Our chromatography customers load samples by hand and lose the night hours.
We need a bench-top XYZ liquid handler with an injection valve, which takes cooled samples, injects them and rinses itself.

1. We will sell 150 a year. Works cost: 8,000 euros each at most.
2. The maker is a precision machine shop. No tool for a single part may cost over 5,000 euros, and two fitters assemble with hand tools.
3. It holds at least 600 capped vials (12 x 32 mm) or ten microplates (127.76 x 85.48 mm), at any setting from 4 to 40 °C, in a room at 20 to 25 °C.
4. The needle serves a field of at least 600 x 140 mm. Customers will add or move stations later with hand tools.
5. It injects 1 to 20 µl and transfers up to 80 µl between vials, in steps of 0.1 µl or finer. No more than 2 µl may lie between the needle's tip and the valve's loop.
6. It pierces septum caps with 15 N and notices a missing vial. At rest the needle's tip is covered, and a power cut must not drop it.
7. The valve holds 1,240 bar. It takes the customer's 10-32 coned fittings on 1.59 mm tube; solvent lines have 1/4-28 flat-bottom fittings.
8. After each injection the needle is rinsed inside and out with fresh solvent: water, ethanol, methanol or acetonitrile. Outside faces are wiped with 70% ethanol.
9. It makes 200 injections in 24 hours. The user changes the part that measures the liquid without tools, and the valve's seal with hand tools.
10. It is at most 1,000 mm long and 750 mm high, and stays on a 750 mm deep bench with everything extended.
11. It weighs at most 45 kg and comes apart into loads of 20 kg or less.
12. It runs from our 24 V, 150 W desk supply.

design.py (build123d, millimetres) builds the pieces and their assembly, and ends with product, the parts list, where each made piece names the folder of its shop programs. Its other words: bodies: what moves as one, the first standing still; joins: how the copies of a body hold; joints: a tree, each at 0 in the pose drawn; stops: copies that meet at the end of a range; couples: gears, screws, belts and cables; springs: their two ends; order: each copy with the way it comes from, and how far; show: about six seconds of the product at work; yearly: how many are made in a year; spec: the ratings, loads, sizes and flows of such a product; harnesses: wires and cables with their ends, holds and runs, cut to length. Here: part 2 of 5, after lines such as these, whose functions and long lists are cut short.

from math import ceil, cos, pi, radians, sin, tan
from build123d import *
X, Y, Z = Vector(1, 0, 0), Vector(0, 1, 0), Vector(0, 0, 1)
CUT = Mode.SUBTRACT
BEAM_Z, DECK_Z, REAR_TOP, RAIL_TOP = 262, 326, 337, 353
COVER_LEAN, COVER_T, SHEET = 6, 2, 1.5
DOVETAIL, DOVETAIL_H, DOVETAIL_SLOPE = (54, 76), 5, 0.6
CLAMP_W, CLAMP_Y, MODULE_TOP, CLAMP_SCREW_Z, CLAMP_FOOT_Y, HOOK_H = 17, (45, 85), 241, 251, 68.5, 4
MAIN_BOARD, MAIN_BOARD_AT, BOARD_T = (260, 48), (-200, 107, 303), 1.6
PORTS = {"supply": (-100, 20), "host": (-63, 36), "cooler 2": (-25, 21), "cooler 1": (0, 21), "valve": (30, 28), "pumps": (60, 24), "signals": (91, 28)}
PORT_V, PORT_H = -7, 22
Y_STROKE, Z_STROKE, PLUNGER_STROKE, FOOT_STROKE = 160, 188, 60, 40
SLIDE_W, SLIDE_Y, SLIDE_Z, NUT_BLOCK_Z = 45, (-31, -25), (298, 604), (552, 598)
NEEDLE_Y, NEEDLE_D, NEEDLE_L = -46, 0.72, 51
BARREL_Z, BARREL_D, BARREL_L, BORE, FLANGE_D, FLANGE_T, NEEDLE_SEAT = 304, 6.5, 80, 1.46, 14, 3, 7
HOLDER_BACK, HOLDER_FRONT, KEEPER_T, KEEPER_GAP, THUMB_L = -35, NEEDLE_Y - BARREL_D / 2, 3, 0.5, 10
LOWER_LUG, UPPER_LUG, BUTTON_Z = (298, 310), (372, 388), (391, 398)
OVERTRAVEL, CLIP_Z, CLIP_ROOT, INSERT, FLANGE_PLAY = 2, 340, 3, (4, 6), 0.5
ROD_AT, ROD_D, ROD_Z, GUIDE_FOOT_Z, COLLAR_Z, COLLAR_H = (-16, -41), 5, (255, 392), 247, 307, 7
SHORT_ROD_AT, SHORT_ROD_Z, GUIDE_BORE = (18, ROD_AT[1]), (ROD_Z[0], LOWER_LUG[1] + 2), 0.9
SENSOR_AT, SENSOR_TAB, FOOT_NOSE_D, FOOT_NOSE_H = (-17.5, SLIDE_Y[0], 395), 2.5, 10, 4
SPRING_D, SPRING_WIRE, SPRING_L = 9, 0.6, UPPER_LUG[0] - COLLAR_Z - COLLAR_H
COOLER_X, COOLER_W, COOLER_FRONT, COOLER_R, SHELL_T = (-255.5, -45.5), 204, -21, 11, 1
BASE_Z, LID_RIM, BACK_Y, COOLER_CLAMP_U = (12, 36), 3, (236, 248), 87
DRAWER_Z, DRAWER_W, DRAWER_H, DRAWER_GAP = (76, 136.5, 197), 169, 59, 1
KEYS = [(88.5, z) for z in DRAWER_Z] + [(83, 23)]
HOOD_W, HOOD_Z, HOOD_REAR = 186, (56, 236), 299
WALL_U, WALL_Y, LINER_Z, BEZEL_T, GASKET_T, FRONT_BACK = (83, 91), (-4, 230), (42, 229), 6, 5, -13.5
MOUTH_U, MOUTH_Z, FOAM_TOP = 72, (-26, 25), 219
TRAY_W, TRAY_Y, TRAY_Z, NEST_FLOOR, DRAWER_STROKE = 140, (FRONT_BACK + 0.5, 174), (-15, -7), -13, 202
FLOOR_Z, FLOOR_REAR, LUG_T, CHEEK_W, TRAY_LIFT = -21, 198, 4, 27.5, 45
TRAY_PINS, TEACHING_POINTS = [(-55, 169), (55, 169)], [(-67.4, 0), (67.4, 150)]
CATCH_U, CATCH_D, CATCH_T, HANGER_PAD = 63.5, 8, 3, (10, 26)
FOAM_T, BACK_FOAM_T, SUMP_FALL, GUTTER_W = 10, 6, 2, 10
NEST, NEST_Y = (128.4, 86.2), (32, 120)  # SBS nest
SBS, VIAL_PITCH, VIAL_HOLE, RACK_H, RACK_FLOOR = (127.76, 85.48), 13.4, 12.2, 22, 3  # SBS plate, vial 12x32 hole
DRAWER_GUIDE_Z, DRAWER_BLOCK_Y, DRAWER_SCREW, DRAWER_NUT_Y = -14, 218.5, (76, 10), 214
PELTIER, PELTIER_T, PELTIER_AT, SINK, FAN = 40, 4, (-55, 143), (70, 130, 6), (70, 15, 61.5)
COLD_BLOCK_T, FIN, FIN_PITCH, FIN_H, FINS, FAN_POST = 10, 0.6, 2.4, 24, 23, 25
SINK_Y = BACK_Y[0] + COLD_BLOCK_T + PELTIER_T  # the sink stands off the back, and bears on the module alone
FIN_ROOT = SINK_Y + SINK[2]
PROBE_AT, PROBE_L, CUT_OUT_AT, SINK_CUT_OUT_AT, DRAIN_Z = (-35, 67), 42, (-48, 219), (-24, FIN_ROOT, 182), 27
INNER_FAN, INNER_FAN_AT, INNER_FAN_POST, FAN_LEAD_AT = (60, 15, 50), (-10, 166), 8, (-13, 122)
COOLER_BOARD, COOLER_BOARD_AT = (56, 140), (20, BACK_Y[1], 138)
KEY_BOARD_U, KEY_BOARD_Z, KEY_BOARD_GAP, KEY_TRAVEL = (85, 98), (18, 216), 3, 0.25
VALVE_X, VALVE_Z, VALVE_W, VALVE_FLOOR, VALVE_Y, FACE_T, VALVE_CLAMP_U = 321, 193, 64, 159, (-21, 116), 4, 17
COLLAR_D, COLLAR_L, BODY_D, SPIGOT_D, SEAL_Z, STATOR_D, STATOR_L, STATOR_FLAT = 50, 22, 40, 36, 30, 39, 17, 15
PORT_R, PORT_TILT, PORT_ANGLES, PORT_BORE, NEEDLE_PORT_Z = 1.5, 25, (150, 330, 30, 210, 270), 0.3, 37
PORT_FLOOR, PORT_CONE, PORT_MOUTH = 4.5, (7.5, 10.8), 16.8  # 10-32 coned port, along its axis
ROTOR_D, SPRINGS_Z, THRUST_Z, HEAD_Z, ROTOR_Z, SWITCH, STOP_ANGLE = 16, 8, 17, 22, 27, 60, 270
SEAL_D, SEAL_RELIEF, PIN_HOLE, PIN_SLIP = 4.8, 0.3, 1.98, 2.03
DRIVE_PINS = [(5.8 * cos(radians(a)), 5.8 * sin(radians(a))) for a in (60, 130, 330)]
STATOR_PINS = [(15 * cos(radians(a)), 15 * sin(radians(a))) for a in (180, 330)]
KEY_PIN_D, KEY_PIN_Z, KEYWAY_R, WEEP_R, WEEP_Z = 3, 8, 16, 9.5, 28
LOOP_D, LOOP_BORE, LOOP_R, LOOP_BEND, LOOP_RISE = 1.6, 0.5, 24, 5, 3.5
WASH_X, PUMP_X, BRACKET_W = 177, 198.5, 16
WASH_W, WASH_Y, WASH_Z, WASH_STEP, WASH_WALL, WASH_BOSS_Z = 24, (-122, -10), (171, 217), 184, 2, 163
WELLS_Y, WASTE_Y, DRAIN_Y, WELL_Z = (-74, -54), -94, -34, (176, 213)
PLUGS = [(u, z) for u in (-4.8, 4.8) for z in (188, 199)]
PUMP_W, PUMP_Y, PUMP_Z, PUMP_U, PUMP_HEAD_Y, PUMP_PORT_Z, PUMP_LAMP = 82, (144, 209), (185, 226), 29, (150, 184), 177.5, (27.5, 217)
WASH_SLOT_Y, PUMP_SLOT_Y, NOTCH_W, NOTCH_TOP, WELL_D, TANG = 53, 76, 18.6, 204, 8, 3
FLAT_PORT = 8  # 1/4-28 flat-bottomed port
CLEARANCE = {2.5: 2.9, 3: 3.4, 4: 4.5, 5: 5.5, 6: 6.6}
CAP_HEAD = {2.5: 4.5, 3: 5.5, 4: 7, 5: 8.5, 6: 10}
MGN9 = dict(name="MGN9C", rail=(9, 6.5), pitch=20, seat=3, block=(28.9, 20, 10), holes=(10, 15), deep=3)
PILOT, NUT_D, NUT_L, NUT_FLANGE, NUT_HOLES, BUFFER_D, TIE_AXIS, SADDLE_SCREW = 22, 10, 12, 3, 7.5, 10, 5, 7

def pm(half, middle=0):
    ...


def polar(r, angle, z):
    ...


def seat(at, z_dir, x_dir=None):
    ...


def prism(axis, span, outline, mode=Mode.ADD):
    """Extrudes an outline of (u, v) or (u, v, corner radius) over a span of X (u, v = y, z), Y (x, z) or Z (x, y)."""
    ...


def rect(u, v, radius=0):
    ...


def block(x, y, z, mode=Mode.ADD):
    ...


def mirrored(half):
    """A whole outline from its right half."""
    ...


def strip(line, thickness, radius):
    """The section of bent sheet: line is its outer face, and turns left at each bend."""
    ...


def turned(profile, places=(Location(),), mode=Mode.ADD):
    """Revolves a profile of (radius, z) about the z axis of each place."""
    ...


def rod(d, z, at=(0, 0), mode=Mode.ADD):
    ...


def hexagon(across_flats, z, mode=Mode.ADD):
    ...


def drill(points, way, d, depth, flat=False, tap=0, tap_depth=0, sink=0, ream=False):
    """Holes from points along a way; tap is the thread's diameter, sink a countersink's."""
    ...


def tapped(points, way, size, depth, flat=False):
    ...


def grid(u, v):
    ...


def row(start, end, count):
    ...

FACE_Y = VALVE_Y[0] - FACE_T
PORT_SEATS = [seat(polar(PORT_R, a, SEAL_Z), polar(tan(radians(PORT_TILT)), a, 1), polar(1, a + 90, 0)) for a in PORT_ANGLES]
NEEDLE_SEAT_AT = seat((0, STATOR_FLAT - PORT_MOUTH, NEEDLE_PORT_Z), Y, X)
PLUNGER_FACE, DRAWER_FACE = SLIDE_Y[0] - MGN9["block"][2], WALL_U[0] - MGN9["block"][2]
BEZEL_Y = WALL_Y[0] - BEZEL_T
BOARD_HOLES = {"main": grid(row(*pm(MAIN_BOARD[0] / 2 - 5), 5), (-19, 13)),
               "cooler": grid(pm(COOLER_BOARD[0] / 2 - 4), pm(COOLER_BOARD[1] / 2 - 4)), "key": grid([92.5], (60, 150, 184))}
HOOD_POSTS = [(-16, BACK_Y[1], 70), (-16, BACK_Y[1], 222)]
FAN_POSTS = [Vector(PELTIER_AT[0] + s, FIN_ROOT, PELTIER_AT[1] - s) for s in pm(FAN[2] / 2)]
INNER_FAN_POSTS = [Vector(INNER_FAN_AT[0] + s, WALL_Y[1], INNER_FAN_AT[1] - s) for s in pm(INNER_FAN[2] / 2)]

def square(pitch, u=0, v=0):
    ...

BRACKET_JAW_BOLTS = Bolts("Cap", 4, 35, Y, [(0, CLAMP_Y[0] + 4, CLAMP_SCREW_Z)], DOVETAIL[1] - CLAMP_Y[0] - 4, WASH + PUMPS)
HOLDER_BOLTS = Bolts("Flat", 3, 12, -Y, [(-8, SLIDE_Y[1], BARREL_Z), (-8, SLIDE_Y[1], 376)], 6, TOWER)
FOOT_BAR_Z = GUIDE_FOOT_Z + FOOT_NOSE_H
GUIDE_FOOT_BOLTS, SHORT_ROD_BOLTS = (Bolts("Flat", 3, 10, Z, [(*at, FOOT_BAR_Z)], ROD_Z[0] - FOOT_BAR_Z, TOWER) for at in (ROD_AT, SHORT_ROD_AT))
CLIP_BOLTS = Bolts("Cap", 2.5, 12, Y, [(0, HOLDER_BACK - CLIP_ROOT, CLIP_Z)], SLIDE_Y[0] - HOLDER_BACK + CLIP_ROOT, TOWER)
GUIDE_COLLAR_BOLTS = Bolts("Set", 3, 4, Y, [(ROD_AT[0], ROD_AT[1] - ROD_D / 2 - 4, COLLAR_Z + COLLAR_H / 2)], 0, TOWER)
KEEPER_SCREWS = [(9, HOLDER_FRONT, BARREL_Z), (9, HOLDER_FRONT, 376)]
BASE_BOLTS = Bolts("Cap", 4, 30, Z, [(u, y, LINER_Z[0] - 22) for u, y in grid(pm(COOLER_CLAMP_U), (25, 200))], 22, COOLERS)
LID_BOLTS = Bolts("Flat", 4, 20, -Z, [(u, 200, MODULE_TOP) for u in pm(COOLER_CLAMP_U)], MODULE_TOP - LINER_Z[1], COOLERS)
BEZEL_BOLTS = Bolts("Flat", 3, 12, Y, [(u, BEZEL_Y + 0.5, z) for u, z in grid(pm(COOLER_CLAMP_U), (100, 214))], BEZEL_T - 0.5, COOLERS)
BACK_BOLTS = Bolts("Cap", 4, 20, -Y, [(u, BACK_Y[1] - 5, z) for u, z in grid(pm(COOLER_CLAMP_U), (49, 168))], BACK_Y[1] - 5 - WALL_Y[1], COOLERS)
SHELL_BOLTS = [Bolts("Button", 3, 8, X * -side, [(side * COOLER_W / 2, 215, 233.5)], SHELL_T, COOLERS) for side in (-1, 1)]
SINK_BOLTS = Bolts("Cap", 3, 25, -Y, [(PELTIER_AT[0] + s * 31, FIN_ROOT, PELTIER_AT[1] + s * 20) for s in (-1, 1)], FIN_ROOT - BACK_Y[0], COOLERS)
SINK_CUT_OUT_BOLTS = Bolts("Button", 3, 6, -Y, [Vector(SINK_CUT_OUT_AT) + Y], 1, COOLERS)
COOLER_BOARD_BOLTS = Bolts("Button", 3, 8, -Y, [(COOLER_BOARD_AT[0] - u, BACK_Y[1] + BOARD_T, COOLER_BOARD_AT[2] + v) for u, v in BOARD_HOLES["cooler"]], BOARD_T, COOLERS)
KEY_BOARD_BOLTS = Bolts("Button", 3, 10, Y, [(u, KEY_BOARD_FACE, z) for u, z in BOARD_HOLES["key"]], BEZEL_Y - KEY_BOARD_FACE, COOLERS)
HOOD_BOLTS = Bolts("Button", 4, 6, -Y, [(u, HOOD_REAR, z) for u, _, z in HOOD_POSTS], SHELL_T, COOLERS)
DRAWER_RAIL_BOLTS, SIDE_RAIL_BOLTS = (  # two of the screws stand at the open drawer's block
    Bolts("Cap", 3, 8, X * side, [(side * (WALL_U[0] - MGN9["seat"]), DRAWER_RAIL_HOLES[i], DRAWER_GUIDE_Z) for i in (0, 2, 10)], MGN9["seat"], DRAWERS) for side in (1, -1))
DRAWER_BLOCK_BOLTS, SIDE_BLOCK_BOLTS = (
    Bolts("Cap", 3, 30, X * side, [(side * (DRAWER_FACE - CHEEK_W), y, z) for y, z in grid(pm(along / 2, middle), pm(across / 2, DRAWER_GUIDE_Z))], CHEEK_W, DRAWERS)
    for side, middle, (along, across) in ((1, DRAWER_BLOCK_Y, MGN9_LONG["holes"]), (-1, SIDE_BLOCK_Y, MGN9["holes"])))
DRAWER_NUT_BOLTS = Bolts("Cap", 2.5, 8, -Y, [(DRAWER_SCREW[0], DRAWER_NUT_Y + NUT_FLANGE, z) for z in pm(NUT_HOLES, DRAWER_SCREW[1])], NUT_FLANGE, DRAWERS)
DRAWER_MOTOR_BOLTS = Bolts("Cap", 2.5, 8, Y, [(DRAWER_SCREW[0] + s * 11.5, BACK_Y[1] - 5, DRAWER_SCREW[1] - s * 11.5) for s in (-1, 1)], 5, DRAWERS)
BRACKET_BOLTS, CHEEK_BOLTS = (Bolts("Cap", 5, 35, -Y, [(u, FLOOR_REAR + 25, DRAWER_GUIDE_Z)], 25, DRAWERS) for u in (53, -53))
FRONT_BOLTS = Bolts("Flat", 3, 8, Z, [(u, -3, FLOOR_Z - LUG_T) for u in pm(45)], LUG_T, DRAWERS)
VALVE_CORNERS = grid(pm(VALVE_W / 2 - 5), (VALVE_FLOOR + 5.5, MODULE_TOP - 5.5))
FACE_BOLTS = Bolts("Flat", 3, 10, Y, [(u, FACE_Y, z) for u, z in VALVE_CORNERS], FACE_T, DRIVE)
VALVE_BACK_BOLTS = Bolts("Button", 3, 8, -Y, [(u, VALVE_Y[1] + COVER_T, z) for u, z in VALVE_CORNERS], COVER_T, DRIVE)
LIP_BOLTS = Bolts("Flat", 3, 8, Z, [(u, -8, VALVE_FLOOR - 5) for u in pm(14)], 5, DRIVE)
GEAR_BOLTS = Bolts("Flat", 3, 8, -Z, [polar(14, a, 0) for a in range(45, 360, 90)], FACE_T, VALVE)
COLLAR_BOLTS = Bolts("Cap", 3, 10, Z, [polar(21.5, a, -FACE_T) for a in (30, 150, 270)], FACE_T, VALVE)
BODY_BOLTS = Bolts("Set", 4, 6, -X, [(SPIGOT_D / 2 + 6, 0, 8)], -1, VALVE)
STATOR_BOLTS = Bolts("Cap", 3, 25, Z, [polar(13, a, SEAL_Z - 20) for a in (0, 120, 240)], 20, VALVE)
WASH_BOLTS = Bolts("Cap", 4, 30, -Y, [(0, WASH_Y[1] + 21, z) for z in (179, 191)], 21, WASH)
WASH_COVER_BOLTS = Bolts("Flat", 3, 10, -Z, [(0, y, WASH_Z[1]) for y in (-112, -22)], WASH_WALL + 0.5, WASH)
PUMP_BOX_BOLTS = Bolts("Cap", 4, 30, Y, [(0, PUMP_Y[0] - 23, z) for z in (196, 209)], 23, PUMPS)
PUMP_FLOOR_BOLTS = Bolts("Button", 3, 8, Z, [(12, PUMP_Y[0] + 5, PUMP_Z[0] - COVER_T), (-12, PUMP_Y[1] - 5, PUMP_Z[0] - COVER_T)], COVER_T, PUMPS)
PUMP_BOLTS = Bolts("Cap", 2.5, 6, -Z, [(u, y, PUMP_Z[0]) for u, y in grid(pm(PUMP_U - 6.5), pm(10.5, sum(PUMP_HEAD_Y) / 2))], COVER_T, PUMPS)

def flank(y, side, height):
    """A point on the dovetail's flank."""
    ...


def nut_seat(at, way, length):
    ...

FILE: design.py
def make_syringe_holder():
    width, flange = pm(SLIDE_W / 2), BARREL_Z + BARREL_L
    with BuildPart() as part:  # the flange bears upward; the keeper bridges from a heel to the barrel, and clamps it
        block(width, (HOLDER_BACK, SLIDE_Y[0]), (LOWER_LUG[0], UPPER_LUG[1]))
        for lug in (LOWER_LUG, UPPER_LUG):
            block(width, (HOLDER_FRONT + KEEPER_GAP, HOLDER_BACK), lug)
            block((13, width[1]), (HOLDER_FRONT, HOLDER_BACK), lug)
        prism(Y, (HOLDER_FRONT, HOLDER_BACK), rect(pm(9.5, ROD_AT[0]), (COLLAR_Z, COLLAR_Z + COLLAR_H), 3), CUT)  # the guide collar's seat
        block(pm(1.6), (HOLDER_FRONT, NEEDLE_Y + 2), (LOWER_LUG[0], UPPER_LUG[1]), CUT)
        prism(Y, (HOLDER_FRONT, NEEDLE_Y + BARREL_D / 2), rect(pm(BARREL_D / 2 + 0.1), (BARREL_Z - 0.5, flange - 2), 1.5), CUT)
        prism(Y, (HOLDER_FRONT, NEEDLE_Y + FLANGE_D / 2 + 0.5), rect(pm(BARREL_D / 2 + 1.5), (flange - FLANGE_T - 2, flange), 1.5), CUT)
        prism(Y, (HOLDER_FRONT, NEEDLE_Y + FLANGE_D / 2 + 0.5), rect(pm(9), (flange - FLANGE_T - FLANGE_PLAY, flange), 1.5), CUT)
        drill([(*at, LOWER_LUG[0]) for at in (ROD_AT, SHORT_ROD_AT)], Z, ROD_D + 0.1, LOWER_LUG[1] - LOWER_LUG[0])
        drill([(*ROD_AT, UPPER_LUG[1])], -Z, ROD_D + 0.1, UPPER_LUG[1] - UPPER_LUG[0])
        HOLDER_BOLTS.tap()
        CLIP_BOLTS.clear(start=CLIP_ROOT)
        drill([Vector(p) + Y * KEEPER_GAP for p in KEEPER_SCREWS], Y, INSERT[0], INSERT[1] + 2)
    return part.part


def make_syringe_keeper():
    faces = (HOLDER_FRONT - KEEPER_T, HOLDER_FRONT)
    with BuildPart() as part:
        prism(Y, faces, rect((-8, 20), (LOWER_LUG[0] + 1, BARREL_Z + BARREL_L - FLANGE_T - 1.5), 2))
        prism(Y, faces, rect(pm(2.5), (LOWER_LUG[1] + 2, UPPER_LUG[0]), 2), CUT)
        drill([Vector(p) - Y * KEEPER_T for p in KEEPER_SCREWS], Y, CLEARANCE[3], KEEPER_T)
    return part.part


BARREL_OUTSIDE = [(BARREL_D / 2 - 1.2, 0), (BARREL_D / 2, 1.5), (BARREL_D / 2, BARREL_L - FLANGE_T - 1), (BARREL_D / 2 + 1, BARREL_L - FLANGE_T),
                  (FLANGE_D / 2, BARREL_L - FLANGE_T), (FLANGE_D / 2, BARREL_L)]
BARREL_INSIDE = [(0.4, 0), (0.4, NEEDLE_SEAT), (BORE / 2, NEEDLE_SEAT + 0.5), (BORE / 2, BARREL_L)]


def make_barrel():
    with BuildPart() as part:
        turned(BARREL_OUTSIDE + BARREL_INSIDE[::-1])
    return part.part


def make_guide_rod():
    with BuildPart() as part:
        rod(ROD_D, ROD_Z, ROD_AT)
        GUIDE_FOOT_BOLTS.tap()
    return part.part


def make_short_rod():  # it keeps the foot from turning
    with BuildPart() as part:
        rod(ROD_D, SHORT_ROD_Z, SHORT_ROD_AT)
        SHORT_ROD_BOLTS.tap()
    return part.part


def make_guide_foot():
    sole, hub = GUIDE_FOOT_Z + 10, LOWER_LUG[0] - FOOT_STROKE
    with BuildPart() as part:  # the needle never leaves its long bore; it meets the septum with 42 mm free between two guided ends
        prism(Z, (FOOT_BAR_Z, sole), rect((ROD_AT[0] - 6, SHORT_ROD_AT[0] + 6), (NEEDLE_Y - 6, ROD_AT[1] + 6), 5))
        rod(FOOT_NOSE_D, (GUIDE_FOOT_Z, FOOT_BAR_Z), (0, NEEDLE_Y))  # the nose lands on one cap alone
        for at, bolts in ((ROD_AT, GUIDE_FOOT_BOLTS), (SHORT_ROD_AT, SHORT_ROD_BOLTS)):
            rod(10, (sole, hub), at)
            drill([(*at, hub)], -Z, ROD_D + 0.1, hub - ROD_Z[0], flat=True)
            bolts.clear()
        drill([(0, NEEDLE_Y, sole)], -Z, GUIDE_BORE, sole - GUIDE_FOOT_Z, sink=3)
    return part.part


def make_guide_collar():
    u, y = ROD_AT
    with BuildPart() as part:
        prism(Z, (COLLAR_Z, COLLAR_Z + COLLAR_H), rect(pm(6, u), (y - ROD_D / 2 - 4, HOLDER_BACK - 0.5), 1))
        drill([(u, y, COLLAR_Z + COLLAR_H)], -Z, ROD_D + 0.1, COLLAR_H)
        GUIDE_COLLAR_BOLTS.tap(5)
    return part.part


def make_ring(outer, inner, length):
    with BuildPart() as part:
        rod(outer, (0, length))
        rod(inner, (0, length), mode=CUT)
    return part.part


def make_guide_spring():
    return make_ring(SPRING_D, SPRING_D - 2 * SPRING_WIRE, SPRING_L)


# ---- Cooler
SHELL_LINE = [(-COOLER_W / 2, BACK_Y[0]), (-COOLER_W / 2, COOLER_FRONT), (COOLER_W / 2, COOLER_FRONT), (COOLER_W / 2, BACK_Y[0])]
FOAM_U = WALL_U[1] + FOAM_T
SLAB_PLAN, SLAB_Z = rect(pm(WALL_U[0] - 5), (WALL_Y[0] + 4, WALL_Y[1] - 4), 11), (BASE_Z[0], MODULE_TOP - LID_RIM - FOAM_T)
GUTTER_Y, GUTTER_Z, SUMP_R = WALL_Y[1] - GUTTER_W, DRAIN_Z - 1.5, 4.2
SUMP_FRONT_Z = GUTTER_Z + (GUTTER_Y - WALL_Y[0]) * tan(radians(SUMP_FALL))


def cooler_plan(rear, inset=0):
    return mirrored([(COOLER_W / 2 - inset, COOLER_FRONT + inset, COOLER_R - inset), (COOLER_W / 2 - inset, rear)])


def make_cooler_base():
    with BuildPart() as part:
        prism(Z, BASE_Z, cooler_plan(BACK_Y[1]))
        prism(Z, (BASE_Z[1], LINER_Z[0]), cooler_plan(BACK_Y[0], SHELL_T + 0.1))
        prism(Z, (GUTTER_Z, LINER_Z[0]), rect(pm(WALL_U[0]), WALL_Y, SUMP_R), CUT)  # the sump reaches to the cold faces, and falls to the drain
        prism(X, pm(WALL_U[0]), [(WALL_Y[0], GUTTER_Z), (GUTTER_Y, GUTTER_Z), (WALL_Y[0], SUMP_FRONT_Z)])
        prism(Z, (SLAB_Z[0], SLAB_Z[0] + FOAM_T), SLAB_PLAN, CUT)
        prism(Z, (KEY_BOARD_Z[0] - 1, LINER_Z[0]), rect((74, 97), (BEZEL_Y - 7.5, BEZEL_Y + 1), 4.1), CUT)
        drill([(KEYS[3][0], BEZEL_Y - 3, BASE_Z[0])], Z, 4, KEY_BOARD_Z[0] - 1 - BASE_Z[0])  # drains the key board's pocket
        BASE_BOLTS.clear(sunk=8)
        drill([(KEYS[3][0], COOLER_FRONT, KEYS[3][1])], Y, 3, 5)
        tapped([(0, BACK_Y[1], DRAIN_Z)], -Y, 6.35, FLAT_PORT - 1.5, flat=True)
        drill([(0, BACK_Y[1] - FLAT_PORT, DRAIN_Z)], -Y, 2.5, BACK_Y[1] - FLAT_PORT - WALL_Y[1])
    return part.part


def hanger_plan(u, play=0):
    return rect(pm(HANGER_PAD[0] / 2 + play, u), pm(HANGER_PAD[1] / 2 + play, CLAMP_FOOT_Y), 4.2)


def make_hanger_pad():  # it carries the hanger screw's preload through the lid, and hardly any heat
    with BuildPart() as part:
        prism(Z, (LINER_Z[1], MODULE_TOP), hanger_plan(0))
        drill([(0, CLAMP_FOOT_Y, MODULE_TOP)], -Z, CLEARANCE[5], MODULE_TOP - LINER_Z[1])
    return part.part


def make_cooler_lid():
    with BuildPart() as part:
        prism(Z, (MODULE_TOP - LID_RIM, MODULE_TOP), cooler_plan(BACK_Y[0]))
        fillet(part.faces().sort_by(Axis.Z)[-1].edges(), 2)
        prism(Z, (LINER_Z[1], MODULE_TOP - LID_RIM), cooler_plan(BACK_Y[0], SHELL_T + 0.1))
        LID_BOLTS.clear()
        prism(Z, (SLAB_Z[1], SLAB_Z[1] + FOAM_T), SLAB_PLAN, CUT)
        for u in pm(COOLER_CLAMP_U):
            prism(Z, (LINER_Z[1], MODULE_TOP), hanger_plan(u, 0.2), CUT)
        drill([(u, COOLER_FRONT + 6, MODULE_TOP) for u in pm(92)], -Z, 2, 2, sink=4)  # corner marks
        for bolts in SHELL_BOLTS:
            bolts.tap()
    return part.part


def make_cooler_shell():
    window = (DRAWER_Z[0] - DRAWER_H / 2 - DRAWER_GAP, DRAWER_Z[-1] + DRAWER_H / 2 + DRAWER_GAP)
    with BuildPart() as part:
        prism(Z, (BASE_Z[1], MODULE_TOP - LID_RIM), strip(SHELL_LINE, SHELL_T, COOLER_R - SHELL_T))
        prism(Y, pm(2, COOLER_FRONT), rect(pm(DRAWER_W / 2 + DRAWER_GAP), window, 3), CUT)
        drill([(u, COOLER_FRONT, z) for u, z in KEYS[:3]], Y, 4.2, SHELL_T)
        for bolts in SHELL_BOLTS:
            bolts.clear()
    return part.part


def make_cold_wall():
    u = COOLER_CLAMP_U
    with BuildPart() as part:
        block(WALL_U, WALL_Y, LINER_Z)
        tapped([(WALL_U[0], p.Y, z + p.Z) for p in DRAWER_RAIL_BOLTS.points for z in DRAWER_Z], X, 3, 9)
        tapped([(u, CLAMP_FOOT_Y, LINER_Z[1])], -Z, 5, 9.5)
        for bolts in (BASE_BOLTS, LID_BOLTS, BEZEL_BOLTS, BACK_BOLTS):
            tapped([p + bolts.way * bolts.grip for p in bolts.points if p.X > 0], bolts.way, bolts.size, 9.5)
    return part.part


def make_cold_plate():
    with BuildPart() as part:
        block(pm(WALL_U[1]), (WALL_Y[1], BACK_Y[0]), LINER_Z)
        BACK_BOLTS.clear(start=7)
        SINK_BOLTS.tap(7.5)
        tapped([(CUT_OUT_AT[0], BACK_Y[0], CUT_OUT_AT[1])], -Y, 4, 7.5)
        tapped(INNER_FAN_POSTS, Y, 3, 7.5)
        drill([(u, BACK_Y[0], z) for u, z in (PROBE_AT, FAN_LEAD_AT)], -Y, 6, 6)
        drill([(CATCH_U, BACK_Y[0], z + DRAWER_GUIDE_Z) for z in DRAWER_Z], -Y, CATCH_D + 0.1, 6)
        for z in DRAWER_Z:  # a shut drawer's guide block reaches through
            prism(Y, (WALL_Y[1], BACK_Y[0]), rect((DRAWER_FACE - 1, WALL_U[0] + 1), pm(11, z + DRAWER_GUIDE_Z), 1.5), CUT)
        drill([(DRAWER_SCREW[0], BACK_Y[0], z + DRAWER_SCREW[1]) for z in DRAWER_Z], -Y, 7, 6)
    return part.part


def back_lining(mode, lands):
    """The foam's room in the back; it leaves lands round the Peltier module and the screws."""
    span, (low, high) = (BACK_Y[0], BACK_Y[0] + BACK_FOAM_T), pm(27, PELTIER_AT[1])
    prism(Y, span, [(u, z, 4.2) for u, z in ((-80, 44), (59, 44), (59, 197), (-80, 197), (-80, high), (-5, high), (-5, low), (-80, low))], mode)
    for u in ((-23, 2), (38, 50)):
        prism(Y, span, rect(u, (64, 78), 5), lands)


def make_back_foam():
    with BuildPart() as part:
        back_lining(Mode.ADD, CUT)
        drill([(PROBE_AT[0], BACK_Y[0], PROBE_AT[1])], Y, 6, BACK_FOAM_T)
    return part.part


def make_cooler_back():
    (u, z), (board_u, _, board_z) = PELTIER_AT, COOLER_BOARD_AT
    wide, high = COOLER_BOARD[0] / 2, COOLER_BOARD[1] / 2
    with BuildPart() as part:
        prism(Y, BACK_Y, mirrored([(COOLER_W / 2, BASE_Z[1]), (COOLER_W / 2, MODULE_TOP, 2)]))
        back_lining(CUT, Mode.ADD)
        prism(Y, BACK_Y, rect(pm(PELTIER / 2 + 0.2, u), pm(PELTIER / 2 + 0.2, z)), CUT)
        for a, b in square(PELTIER - 4, u, z):  # relief for the module's corners
            prism(Y, BACK_Y, rect(pm(3.2, a), pm(3.2, b), 3.1), CUT)
        prism(Y, (BACK_Y[1] - 5, BACK_Y[1]), rect((u, u + 45), pm(14, z), 4.5), CUT)  # for the module's leads
        for side, tip in ((1, 9), (9, 2)):  # room for the board's leads
            prism(Y, (BACK_Y[1] - 3, BACK_Y[1]), rect(pm(wide - side, board_u), pm(high - tip, board_z), 4.5), CUT)
        prism(Y, (BACK_Y[0], BACK_Y[0] + 7), rect((48, 100), pm(4.5, 226), 4.2), CUT)  # channel for the keys' cable
        drill([(53, BACK_Y[1], 226)], -Y, 8, 6)
        BACK_BOLTS.clear(sunk=5)
        SINK_BOLTS.clear(start=FIN_ROOT - BACK_Y[1])
        COOLER_BOARD_BOLTS.tap()
        tapped(HOOD_POSTS, -Y, 4, 9.1, flat=True)
        tapped([(PROBE_AT[0], BACK_Y[1], PROBE_AT[1])], -Y, 4, 7.5)
        for (a, b), d in ((CUT_OUT_AT, 12), (FAN_LEAD_AT, 4)):
            drill([(a, BACK_Y[1], b)], -Y, d, 12)
        for level in DRAWER_Z:
            prism(Y, (BACK_Y[0], BACK_Y[0] + 3.5), rect((DRAWER_FACE - 3.5, WALL_U[0] + 1.5), pm(12.5, level + DRAWER_GUIDE_Z), 4.2), CUT)
            axis = Vector(DRAWER_SCREW[0], BACK_Y[1], level + DRAWER_SCREW[1])
            drill([axis], -Y, PILOT + 0.5, 2.5, flat=True)
            drill([axis - Y * 2.5], -Y, 7, 9.5)
            drill([p + Vector(0, -7, level) for p in DRAWER_MOTOR_BOLTS.points], Y, 5, 7, flat=True)
            drill([p + Z * level for p in DRAWER_MOTOR_BOLTS.points], Y, CLEARANCE[2.5], 5)
    return part.part


def make_foam():
    with BuildPart() as part:
        block((WALL_U[1], FOAM_U), (WALL_Y[0], BACK_Y[0]), (LINER_Z[0], FOAM_TOP))
    return part.part


def make_foam_slab():
    with BuildPart() as part:
        prism(Z, (0, FOAM_T), SLAB_PLAN)
    return part.part


def mouths(span):
    for z in DRAWER_Z:
        prism(Y, span, rect(pm(MOUTH_U), (z + MOUTH_Z[0], z + MOUTH_Z[1]), 2), CUT)


def make_bezel():
    span, side = (BEZEL_Y, WALL_Y[0]), FOAM_U - 0.5
    with BuildPart() as part:
        prism(Y, span, [(-side, LINER_Z[0]), (side, LINER_Z[0]), (side, FOAM_TOP), (WALL_U[1], FOAM_TOP, 2), (WALL_U[1], LINER_Z[1]), (-side, LINER_Z[1])])
        mouths(span)
        BEZEL_BOLTS.clear(start=-0.5)
        KEY_BOARD_BOLTS.tap(7.5)
    return part.part


def make_gasket():
    span = (BEZEL_Y - GASKET_T, BEZEL_Y)  # semi-closed-cell EPDM, which is tight when squeezed; a shut drawer squeezes it by 30%, with about 9 N
    with BuildPart() as part:
        prism(Y, span, rect(pm(82), (LINER_Z[0] + 2, LINER_Z[1] - 1), 2))
        mouths(span)
    return part.part


def make_tray():  # it lies on the drawer's floor, on two pins, and lifts out
    with BuildPart() as part:
        block(pm(TRAY_W / 2), TRAY_Y, TRAY_Z)
        for y in NEST_Y:
            prism(Z, (NEST_FLOOR, TRAY_Z[1]), rect(pm(NEST[0] / 2), pm(NEST[1] / 2, y), 1.6), CUT)
            chamfer(part.faces().sort_by(Axis.Z)[-1].inner_wires().sort_by(Axis.Y)[-1].edges(), 0.6)
        drill([(*at, TRAY_Z[1]) for at in TRAY_PINS], -Z, 3.1, TRAY_Z[1] - TRAY_Z[0])
        drill([(*at, TRAY_Z[1]) for at in TEACHING_POINTS], -Z, 1.5, 2, sink=3)
    return part.part


def make_drawer_floor():
    with BuildPart() as part:
        block(pm(TRAY_W / 2), (FRONT_BACK, FLOOR_REAR), (FLOOR_Z, TRAY_Z[0]))
        block(pm(TRAY_W / 2), (TRAY_Y[1] + 1, FLOOR_REAR), TRAY_Z)
        for y in NEST_Y:  # the cold air reaches the tray through these, and so does the finger that lifts it
            prism(Z, (FLOOR_Z, TRAY_Z[0]), rect(pm(35), pm(28, y), 10), CUT)
        drill([(*at, TRAY_Z[0]) for at in TRAY_PINS], -Z, 2.98, TRAY_Z[0] - FLOOR_Z, ream=True)
        FRONT_BOLTS.tap(7.5)
        BRACKET_BOLTS.tap()
        CHEEK_BOLTS.tap()
    return part.part


def make_drawer_front():
    with BuildPart() as part:
        prism(Y, (COOLER_FRONT, FRONT_BACK), rect(pm(DRAWER_W / 2), pm(DRAWER_H / 2), 2))
        prism(Y, (FRONT_BACK, 3), rect(pm(55), (FLOOR_Z - LUG_T, FLOOR_Z), 1))
        FRONT_BOLTS.clear()
    return part.part


def cheek(side, block_bolts, floor_bolts):
    """Carries one side of a drawer's floor; its ledge lies on the guide block's datum side and sets the drawer level."""
    low, ledge, span = DRAWER_GUIDE_Z - 11, DRAWER_GUIDE_Z + MGN9["block"][1] / 2, (FLOOR_REAR, WALL_Y[1])
    block((side * (DRAWER_FACE - CHEEK_W), side * DRAWER_FACE)[::side], span, (low, ledge + 3.5))
    block((side * DRAWER_FACE, side * (WALL_U[0] - 0.5))[::side], span, (ledge, ledge + 3.5))
    block_bolts.clear()
    floor_bolts.clear(sunk=span[1] - span[0] - floor_bolts.grip)


def make_drawer_cheek():
    with BuildPart() as part:
        cheek(-1, SIDE_BLOCK_BOLTS, CHEEK_BOLTS)
    return part.part


def make_drawer_bracket():
    u, z = DRAWER_SCREW
    with BuildPart() as part:
        cheek(1, DRAWER_BLOCK_BOLTS, BRACKET_BOLTS)
        prism(Y, (FLOOR_REAR, DRAWER_NUT_Y), [(62, z - 11), (WALL_U[0] - 0.5, z - 11), (WALL_U[0] - 0.5, z + 11, 2), (62, z + 11, 2)])
        nut_seat((u, DRAWER_NUT_Y, z), -Y, DRAWER_NUT_Y - FLOOR_REAR)
        DRAWER_NUT_BOLTS.tap()
        drill([(CATCH_U, WALL_Y[1], DRAWER_GUIDE_Z)], -Y, CATCH_D + 0.1, CATCH_T, flat=True)
    return part.part


VIAL_PLACES = [((i - (8 - j % 2) / 2) * VIAL_PITCH, (j - 3) * VIAL_PITCH * cos(radians(30))) for j in range(7) for i in range(9 - j % 2)]


def make_rack():
    with BuildPart() as part:
        prism(Z, (0, RACK_H), [(u, v, 3.2) for u, v, _ in rect(pm(SBS[0] / 2), pm(SBS[1] / 2))])
        drill([(u, v, RACK_H) for u, v in VIAL_PLACES], -Z, VIAL_HOLE, RACK_H - RACK_FLOOR, flat=True, sink=VIAL_HOLE + 0.8)
        drill([(-SBS[0] / 2 + 4.5, 23, RACK_H)], -Z, 3, 2)  # marks the first place's corner
    return part.part


def make_cold_block():
    with BuildPart() as part:
        block(pm(PELTIER / 2, PELTIER_AT[0]), (BACK_Y[0], BACK_Y[0] + COLD_BLOCK_T), pm(PELTIER / 2, PELTIER_AT[1]))
    return part.part


FIN_U = row(*pm((FINS - 1) * FIN_PITCH / 2, PELTIER_AT[0]), FINS)


def make_heat_sink():
    (u, z), (width, length, base) = PELTIER_AT, SINK
    with BuildPart() as part:
        block(pm(width / 2, u), (SINK_Y, FIN_ROOT), pm(length / 2, z))
        for middle in FIN_U:
            block(pm(FIN / 2, middle), (FIN_ROOT, FIN_ROOT + FIN_H), pm(length / 2, z))
        drill(SINK_BOLTS.points, -Y, CLEARANCE[3], base)
        tapped(FAN_POSTS, -Y, 3, base + 1.5)
        SINK_CUT_OUT_BOLTS.tap(base + 1.5)
    return part.part


HOOD_VENTS = [(pm(32.5, PELTIER_AT[0]), pm(2.75, z)) for z in row(*pm(FAN[2] / 2, PELTIER_AT[1]), 9)]
HOOD_OUTLETS = [pm(2.75, u) for u in row(*pm(FAN[2] / 2, PELTIER_AT[0]), 9)]
HOOD_OUTLET_Y, HOOD_NOTCH = (BACK_Y[1] + 6, HOOD_REAR - 12), pm(6, COOLER_BOARD_AT[0])


def make_hood():
    side, (low, top), lip = HOOD_W / 2, HOOD_Z, 2 * SHELL_T + 0.5
    with BuildPart() as part:
        prism(Z, (low + lip, top - lip), strip([(side, BACK_Y[1]), (side, HOOD_REAR), (-side, HOOD_REAR), (-side, BACK_Y[1])], SHELL_T, SHELL_T))
        prism(X, pm(side - lip), strip([(BACK_Y[1], low), (HOOD_REAR, low), (HOOD_REAR, top), (BACK_Y[1], top)], SHELL_T, SHELL_T))
        for u, z in HOOD_VENTS:
            prism(Y, pm(2, HOOD_REAR), rect(u, z, 1.5), CUT)
        for u in HOOD_OUTLETS:
            prism(Z, HOOD_Z, rect(u, HOOD_OUTLET_Y, 1.5), CUT)
        prism(Z, pm(2, top), rect(HOOD_NOTCH, pm(12, BACK_Y[1]), 3), CUT)
        HOOD_BOLTS.clear()
    return part.part


def make_board(outline, holes):
    with BuildPart() as part:
        prism(Z, (0, BOARD_T), outline)
        drill([(u, v, 0) for u, v in holes], Z, 3.2, BOARD_T)
    return part.part


BOARD_OUTLINES = {"main": rect(pm(MAIN_BOARD[0] / 2), pm(MAIN_BOARD[1] / 2)), "cooler": rect(pm(COOLER_BOARD[0] / 2), pm(COOLER_BOARD[1] / 2)),
                  "key": [(78, KEY_BOARD_Z[0]), (93, KEY_BOARD_Z[0]), (93, 43), (KEY_BOARD_U[1], 43), (KEY_BOARD_U[1], KEY_BOARD_Z[1]),
                          (KEY_BOARD_U[0], KEY_BOARD_Z[1]), (KEY_BOARD_U[0], 40), (78, 40)]}


def make_main_board():
    return make_board(BOARD_OUTLINES["main"], BOARD_HOLES["main"] + grid(pm(12.5, PORTS["host"][0]), [PORT_V]))  # and the D-sub 9 socket's two


def make_cooler_board():
    return make_board(BOARD_OUTLINES["cooler"], BOARD_HOLES["cooler"])


def make_key_board():
    return make_board(BOARD_OUTLINES["key"], BOARD_HOLES["key"])


# ---- Injection valve
VALVE_OUTLINE = rect(pm(VALVE_W / 2), (VALVE_FLOOR, MODULE_TOP), 3)
VALVE_BUSH = (-12, VALVE_Y[1] + COVER_T, 224)


def make_valve_box():
    side, low, top = VALVE_W / 2, VALVE_FLOOR, MODULE_TOP
    with BuildPart() as part:
        prism(Y, VALVE_Y, VALVE_OUTLINE)
        prism(Y, VALVE_Y, mirrored([(22.5, low + 4, 1), (22.5, low + 9.5, 2), (side - 4, low + 9.5, 1), (side - 4, top - 10.5, 1)]), CUT)
        for u in pm(side - 4):  # the two seams along its top
            block(pm(0.4, u), VALVE_Y, pm(0.5, top), CUT)
        for bolts in (FACE_BOLTS, VALVE_BACK_BOLTS):
            bolts.tap()
        LIP_BOLTS.tap(5.5)
        tapped([(u, CLAMP_FOOT_Y, top) for u in pm(VALVE_CLAMP_U)], -Z, 5, 12.5)
    return part.part


def make_face_plate():
    with BuildPart() as part:
        prism(Z, (-FACE_T, 0), [(u, z - VALVE_Z, r) for u, z, r in VALVE_OUTLINE])
        fillet(part.faces().sort_by(Axis.Z)[-1].edges(), 1)
        drill([(u, z - VALVE_Z, 0) for u, z in VALVE_CORNERS], -Z, CLEARANCE[3], FACE_T, sink=6.8)
        drill([(0, 0, -FACE_T)], Z, PILOT, 2.2, flat=True)
        drill([(0, 0, 0)], -Z, 12, FACE_T)
        GEAR_BOLTS.clear()
        COLLAR_BOLTS.clear()
    return part.part


def make_valve_back():
    with BuildPart() as part:
        prism(Y, (VALVE_Y[1], VALVE_Y[1] + COVER_T), VALVE_OUTLINE)
        VALVE_BACK_BOLTS.clear()
        drill([VALVE_BUSH], -Y, 10, COVER_T)
    return part.part


def make_drip_lip():
    with BuildPart() as part:
        prism(Z, (VALVE_FLOOR - 5, VALVE_FLOOR), rect(pm(27), (FACE_Y - 7, 0), 1))
        prism(Z, (VALVE_FLOOR - 2.5, VALVE_FLOOR), rect(pm(24.5), (FACE_Y - 12, -16), 3.2), CUT)
        block(pm(27), (FACE_Y - 7, FACE_Y), (VALVE_FLOOR - 2.5, VALVE_FLOOR), CUT)
        LIP_BOLTS.clear()
    return part.part


COLLAR_OUTSIDE = [(COLLAR_D / 2, 0), (COLLAR_D / 2, 14), (BODY_D / 2 + 1, COLLAR_L)]
TAG_FLAT, TAG_L = 21.5, 8


def make_valve_collar():
    with BuildPart() as part:
        turned([(SPIGOT_D / 2, 0), *COLLAR_OUTSIDE, (SPIGOT_D / 2, COLLAR_L)])
        block(pm(COLLAR_D / 2), (TAG_FLAT, COLLAR_D), (0, TAG_L), CUT)
        COLLAR_BOLTS.tap()
        BODY_BOLTS.tap(8.5)
        drill([(-COLLAR_D / 2, 0, KEY_PIN_Z)], X, KEY_PIN_D - 0.02, 8, ream=True)
    return part.part


BODY_OUTSIDE = [(SPIGOT_D / 2 - 0.5, 1), (SPIGOT_D / 2 - 0.02, 1.5), (SPIGOT_D / 2 - 0.02, COLLAR_L), (BODY_D / 2, COLLAR_L),
                (BODY_D / 2, SEAL_Z - 0.5), (BODY_D / 2 - 0.5, SEAL_Z)]
BODY_INSIDE = [(WEEP_R, SEAL_Z), (WEEP_R, ROTOR_Z - 0.5), (ROTOR_D / 2 + 0.1, ROTOR_Z - 0.5), (ROTOR_D / 2 + 0.1, SPRINGS_Z), (5, SPRINGS_Z)]
STOP_Z, KEYWAY = (HEAD_Z + ROTOR_Z) / 2, (pm(KEY_PIN_D / 2 + 0.02), (-3, KEY_PIN_Z + 3))


def make_valve_body():
    with BuildPart() as part:
        turned([(5, 1), *BODY_OUTSIDE, *BODY_INSIDE])
        prism(X, (-BODY_D / 2, -KEYWAY_R), rect(*KEYWAY, KEY_PIN_D / 2), CUT)
        drill([(0, -BODY_D / 2, WEEP_Z)], Y, 2, BODY_D / 2 - WEEP_R + 0.5)  # what passes the seal drips off its rim and out here
        STATOR_BOLTS.clear(sunk=9)
        drill([(u, v, SEAL_Z) for u, v in STATOR_PINS], -Z, PIN_HOLE, 5, ream=True)
        drill([polar(BODY_D / 2, STOP_ANGLE, STOP_Z)], -polar(1, STOP_ANGLE, 0), PIN_HOLE, 12.5, ream=True)
    return part.part


SHAFT_OUTSIDE = [(3.6, 1), (3.98, 1.4), (3.98, HEAD_Z), (ROTOR_D / 2, HEAD_Z), (ROTOR_D / 2, ROTOR_Z)]


def make_valve_shaft():
    ends = ((STOP_ANGLE, 90), (STOP_ANGLE - SWITCH, -90))
    far, near = ([polar(r, a, 0) + polar(1, a + side, 0) for a, side in ends] for r in (12, 5.6))
    with BuildPart() as part:
        turned([(0, 1), *SHAFT_OUTSIDE, (0, ROTOR_Z)])
        prism(Z, (HEAD_Z, ROTOR_Z), [(p.X, p.Y) for p in far] + [(p.X, p.Y, 1.3) for p in near[::-1]], CUT)  # the stop pin's notch
        block(pm(5), pm(TANG / 2 + 0.05), (1, 6), CUT)
        drill([(u, v, ROTOR_Z) for u, v in DRIVE_PINS], -Z, PIN_HOLE, ROTOR_Z - HEAD_Z, ream=True)
    return part.part


ROTOR_OUTSIDE = [(ROTOR_D / 2, ROTOR_Z), (ROTOR_D / 2, SEAL_Z - 0.3), (ROTOR_D / 2 - 0.3, SEAL_Z)]
GROOVES, GROOVE_W = (90, 210, 330), 0.5


def make_rotor_seal():
    with BuildPart() as part:
        turned([(0, ROTOR_Z), *ROTOR_OUTSIDE, (0, SEAL_Z)])
        for start in GROOVES:
            with BuildSketch(Plane(polar(PORT_R, start, SEAL_Z), x_dir=Z, z_dir=polar(1, start + 90, 0))):
                Circle(GROOVE_W / 2)
            revolve(axis=Axis.Z, revolution_arc=SWITCH, mode=CUT)
        with Locations(*(seat(polar(PORT_R, a, SEAL_Z), polar(1, a + 90, 0), Z) for start in GROOVES for a in (start, start + SWITCH))):
            Sphere(GROOVE_W / 2, mode=CUT)
        drill([(u, v, SEAL_Z) for u, v in DRIVE_PINS], -Z, PIN_SLIP, SEAL_Z - ROTOR_Z, ream=True)
    return part.part


STATOR_OUTSIDE = [(STATOR_D / 2 - 0.5, SEAL_Z), (STATOR_D / 2, SEAL_Z + 0.5), (STATOR_D / 2, SEAL_Z + STATOR_L - 0.5), (STATOR_D / 2 - 0.5, SEAL_Z + STATOR_L)]

PORT = [(0, PORT_FLOOR), (0.825, PORT_FLOOR), (0.825, PORT_CONE[0]), (2.025, PORT_CONE[1]), (2.025, PORT_CONE[1] + 1), (2.415, PORT_CONE[1] + 1),
        (2.415, PORT_MOUTH), (4, PORT_MOUTH), (4, PORT_MOUTH + 6), (0, PORT_MOUTH + 6)]
NEEDLE_FLOOR, NEEDLE_BORE, RISER = PORT_CONE[0] + 0.5, 0.75, PORT_MOUTH - STATOR_FLAT + PORT_R
NEEDLE_STOP, NEEDLE_LEAD_IN = RISER + 0.9, 1.2


def make_stator():
    with BuildPart() as part:
        turned([(0, SEAL_Z), *STATOR_OUTSIDE, (0, SEAL_Z + STATOR_L)])
        block(pm(STATOR_D / 2), (STATOR_FLAT, STATOR_D), (SEAL_Z, SEAL_Z + STATOR_L), CUT)
        turned(PORT, PORT_SEATS, CUT)
        turned([(0, NEEDLE_FLOOR), (1, NEEDLE_FLOOR), *PORT[3:]], [NEEDLE_SEAT_AT], CUT)  # no pilot, so no sample is left behind
        turned(rect((0, PORT_BORE / 2), (-0.5, PORT_FLOOR)), PORT_SEATS, CUT)
        turned(rect((0, NEEDLE_BORE / 2), (NEEDLE_STOP, NEEDLE_FLOOR)), [NEEDLE_SEAT_AT], CUT)  # the needle's tip butts on its floor
        turned([(0, NEEDLE_FLOOR - NEEDLE_LEAD_IN / 2), (NEEDLE_LEAD_IN / 2, NEEDLE_FLOOR), (0, NEEDLE_FLOOR)], [NEEDLE_SEAT_AT], CUT)
        turned(rect((0, PORT_BORE / 2), (RISER - PORT_BORE / 2, NEEDLE_STOP)), [NEEDLE_SEAT_AT], CUT)
        turned(rect((SEAL_D / 2, WEEP_R), (SEAL_Z, SEAL_Z + SEAL_RELIEF)), mode=CUT)
        drill([(u, v, SEAL_Z) for u, v in STATOR_PINS], Z, PIN_SLIP, 4, ream=True)
        rod(PORT_BORE, (SEAL_Z, NEEDLE_PORT_Z + 0.1), (0, PORT_R), CUT)
        STATOR_BOLTS.tap()
    return part.part


FERRULE = [(0.825, PORT_CONE[0]), (1.95, PORT_CONE[1] - 0.2), (1.95, PORT_CONE[1] + 2), (2.415, PORT_CONE[1] + 2.5)]
NEEDLE_PORT_HEAD, NEEDLE_SEAL_TOP, NEEDLE_PORT_BORE = (22.7, 28.7), 11.6, 0.8
NEEDLE_SEAL_OUTSIDE = [(1.11, NEEDLE_FLOOR + 0.3), FERRULE[1], (FERRULE[1][0], NEEDLE_SEAL_TOP)]
NEEDLE_PORT_OUTSIDE = [NEEDLE_SEAL_OUTSIDE[-1], *FERRULE[2:], (2.415, NEEDLE_PORT_HEAD[0]), (7, NEEDLE_PORT_HEAD[0]),
                       (7, NEEDLE_PORT_HEAD[1] - 0.6), (6.4, NEEDLE_PORT_HEAD[1])]


def make_needle_seal():  # it grips the needle by 0.02; the port wedges it tighter, and its nose has 0.3 to go
    nose = NEEDLE_SEAL_OUTSIDE[0][1]
    with BuildPart() as part:
        turned([(0, nose), *NEEDLE_SEAL_OUTSIDE, (0, NEEDLE_SEAL_TOP)])
        drill([(0, 0, NEEDLE_SEAL_TOP)], -Z, NEEDLE_D - 0.02, NEEDLE_SEAL_TOP - nose, sink=NEEDLE_LEAD_IN)
    return part.part


def make_needle_port():
    with BuildPart() as part:
        turned([(0, NEEDLE_SEAL_TOP), *NEEDLE_PORT_OUTSIDE, (0, NEEDLE_PORT_HEAD[1])])
        drill([(0, 0, NEEDLE_PORT_HEAD[1])], -Z, NEEDLE_PORT_BORE, NEEDLE_PORT_HEAD[1] - NEEDLE_SEAL_TOP, sink=4)
    return part.part


def loop_corners():
    """The corners of the loop's centre line and their bend radii: out of one port, once round, into the opposite one."""
    start, corner = ((PORT_SEATS[0] * Pos(0, 0, s)).position for s in (PORT_FLOOR, 36))
    ring = [polar(-LOOP_R, PORT_ANGLES[0], corner.Z + ahead) + polar(rise, PORT_ANGLES[0] + 90, 0) for ahead, rise in ((0, LOOP_RISE), (2 * LOOP_R, LOOP_RISE / 3))]
    half = [start, corner, *ring]
    return half + [p.rotate(Axis.Z, 180) for p in reversed(half)], [LOOP_BEND, *[LOOP_R - 2] * 4, LOOP_BEND]


def make_loop():
    corners, radii = loop_corners()
    with BuildPart() as part:
        with BuildLine() as path:
            at = corners[0]
            for before, corner, after, radius in zip(corners, corners[1:], corners[2:], radii):
                into, out = (corner - before).normalized(), (after - corner).normalized()
                back = radius * tan(radians(into.get_angle(out) / 2))
                Line(at, corner - into * back)
                at = corner + out * back
                TangentArc(corner - into * back, at, tangent=into)
            Line(at, corners[-1])
        with BuildSketch(Plane(corners[0], z_dir=corners[1] - corners[0])):
            Circle(LOOP_D / 2)
            Circle(LOOP_BORE / 2, mode=CUT)
        sweep(path=path.wire())
    return part.part


# ---- Wash station
def make_bracket(arm, bolts, pocket):
    """A curved bracket with the dovetail's fixed hook; its two screws lie in a slot that opens on the outer curve."""
    (hook_y, hook_z), relief = flank(DOVETAIL[0], 1, HOOK_H), flank(DOVETAIL[0], 1, -4)
    with BuildPart() as part:
        prism(X, pm(BRACKET_W / 2), [(CLAMP_Y[0], hook_z), (hook_y, hook_z), (*relief, 2.6), (59.5, relief[1], 2.6), (62, BEAM_Z), (DOVETAIL[1] - 1, BEAM_Z),
                                     (DOVETAIL[1] - 1, MODULE_TOP - 4, 3.2), (CLAMP_Y[1], MODULE_TOP - 4), *arm])
        BRACKET_JAW_BOLTS.clear(sunk=4)
        prism(Y, pocket, rect(pm(4.5), (bolts.points[0].Z - 4.5, bolts.points[1].Z + 4.5), 4.2), CUT)
        bolts.clear(sunk=abs(bolts.points[0].Y - pocket[1]))
    return part.part


def make_wash_bracket():
    return make_bracket([(CLAMP_Y[1], WASH_Z[0], 48), (WASH_Y[1], WASH_Z[0]), (WASH_Y[1], 201), (CLAMP_Y[0], 201, 18)], WASH_BOLTS, (CLAMP_Y[1], WASH_SLOT_Y))


def make_pump_bracket():
    return make_bracket([(CLAMP_Y[1], 217, 14), (PUMP_Y[0], 217), (PUMP_Y[0], PUMP_Z[0] + 1), (CLAMP_Y[0], PUMP_Z[0] + 1, 38)], PUMP_BOX_BOLTS, (CLAMP_Y[0], PUMP_SLOT_Y))


def wash_plan(inset, radius, rear=WASH_Y[1]):
    return mirrored([(WASH_W / 2 - inset, WASH_Y[0] + inset, radius), (WASH_W / 2 - inset, rear)])


WASH_DECK = WASH_Z[1] - WASH_COVER_BOLTS.grip
WASH_FACE = WASH_Y[0] + WASH_WALL + 0.1


def flat_ports(points, way, bore, length):
    tapped(points, way, 6.35, FLAT_PORT - 1.5, flat=True)
    drill([Vector(p) + way * FLAT_PORT for p in points], way, bore, length)


def make_wash_block():
    with BuildPart() as part:
        prism(Z, (WASH_Z[0], WASH_STEP), wash_plan(0, 3))
        prism(Z, (WASH_STEP, WASH_DECK), wash_plan(WASH_WALL + 0.1, 4.2))
        prism(Z, (WASH_BOSS_Z, WASH_Z[0]), rect(pm(9), (WELLS_Y[0] - 12, WELLS_Y[1] + 10), 3))
        prism(Z, (WASH_STEP, WASH_DECK), rect(pm(7), (WASTE_Y - 12, DRAIN_Y + 5), 4.2), CUT)  # the basin
        tapped([(0, y, WASH_STEP) for y in WELLS_Y], -Z, 6.35, FLAT_PORT - 1.5, flat=True)
        flat_ports([(0, y, WASH_BOSS_Z) for y in WELLS_Y], Z, 1.5, 5.5)
        flat_ports([(0, DRAIN_Y, WASH_Z[0])], Z, 3, 5.5)
        flat_ports([(u, WASH_FACE, z) for u, z in PLUGS], Y, 1.5, 9)
        WASH_COVER_BOLTS.tap()
        WASH_BOLTS.tap()
    return part.part


def make_wash_cover():
    with BuildPart() as part:
        prism(Z, (WASH_STEP, WASH_Z[1]), wash_plan(0, 3))
        fillet(part.faces().sort_by(Axis.Z)[-1].edges(), 1)
        prism(Z, (WASH_STEP, WASH_DECK), wash_plan(WASH_WALL, 4.2, 0), CUT)
        prism(Y, (WASH_Y[0], WASH_FACE + 4), rect(pm(NOTCH_W / 2), (WASH_STEP - 5, NOTCH_TOP), 2.7), CUT)
        drill([(0, y, WASH_Z[1]) for y in (WASTE_Y, *WELLS_Y)], -Z, 3, WASH_COVER_BOLTS.grip, sink=6)
        WASH_COVER_BOLTS.clear()
    return part.part


WELL_L, WELL_SLOT, WELL_THREAD = WELL_Z[1] - WELL_Z[0], 2, (2.7, 9.5)
WELL_FOOT = [(2.5, 0), (2.5, 2), (6.35 / 2, WELL_THREAD[0]), (6.35 / 2, 11), (WELL_D / 2, 12)]


def make_well():
    with BuildPart() as part:
        turned([(0, 0), *WELL_FOOT, (WELL_D / 2, WELL_L), (0, WELL_L)])
        drill([(0, 0, 0)], Z, 3, WELL_L)
        block(pm(WELL_D), pm(WELL_SLOT / 2), (WELL_L - WELL_SLOT, WELL_L), CUT)
    return part.part


PUMP_BUSH = (-28, PUMP_Y[1], 214)


def make_pump_box():
    with BuildPart() as part:
        prism(Z, PUMP_Z, rect(pm(PUMP_W / 2), PUMP_Y, 2.5))
        fillet(part.faces().sort_by(Axis.Z)[-1].edges(), 1.5)
        prism(Z, (PUMP_Z[0], PUMP_Z[1] - 3), rect(pm(PUMP_W / 2 - 3), (PUMP_Y[0] + 9, PUMP_Y[1] - 9), 5.5), CUT)
        prism(Z, (PUMP_Z[0], PUMP_Z[1] - 3), rect(pm(9, PUMP_BUSH[0]), (PUMP_Y[1] - 22, PUMP_Y[1] - COVER_T), 5.5), CUT)  # a thin wall for the bush
        PUMP_BOX_BOLTS.tap(10.5)
        PUMP_FLOOR_BOLTS.tap()
        drill([(PUMP_LAMP[0], PUMP_Y[0], PUMP_LAMP[1])], Y, 4, 9)
        drill([PUMP_BUSH], -Y, 10, 4)
    return part.part


def make_pump_floor():
    with BuildPart() as part:
        prism(Z, (PUMP_Z[0] - COVER_T, PUMP_Z[0]), rect(pm(PUMP_W / 2 - 1), (PUMP_Y[0] + 1, PUMP_Y[1] - 1), 2))
        drill([(u, sum(PUMP_HEAD_Y) / 2, PUMP_Z[0]) for u in pm(PUMP_U)], -Z, 14, COVER_T)
        PUMP_BOLTS.clear()
        PUMP_FLOOR_BOLTS.clear()
    return part.part


# ---- Bought parts
def make_screw(kind, size, length):
    r = size / 2
    head = {"Cap": [(CAP_HEAD[size] / 2, 0), (CAP_HEAD[size] / 2, size)], "Button": [(1.9 * r, 0), (1.7 * r, 0.22 * size), (r, 0.55 * size)],
            "Flat": [(2.24 * r, 0)], "Set": [(r, 0)]}[kind]
    neck = [(r, -1.24 * r)] if kind == "Flat" else [] if kind == "Set" else [(r, 0)]
    top = head[-1][1]
    with BuildPart() as part:
        turned([(0, -length), (r, -length), *neck, *head, (0, top)])
        hexagon(size * (0.8 if kind == "Cap" else 0.55), (top - 0.45 * size, top), CUT)
    return part.part
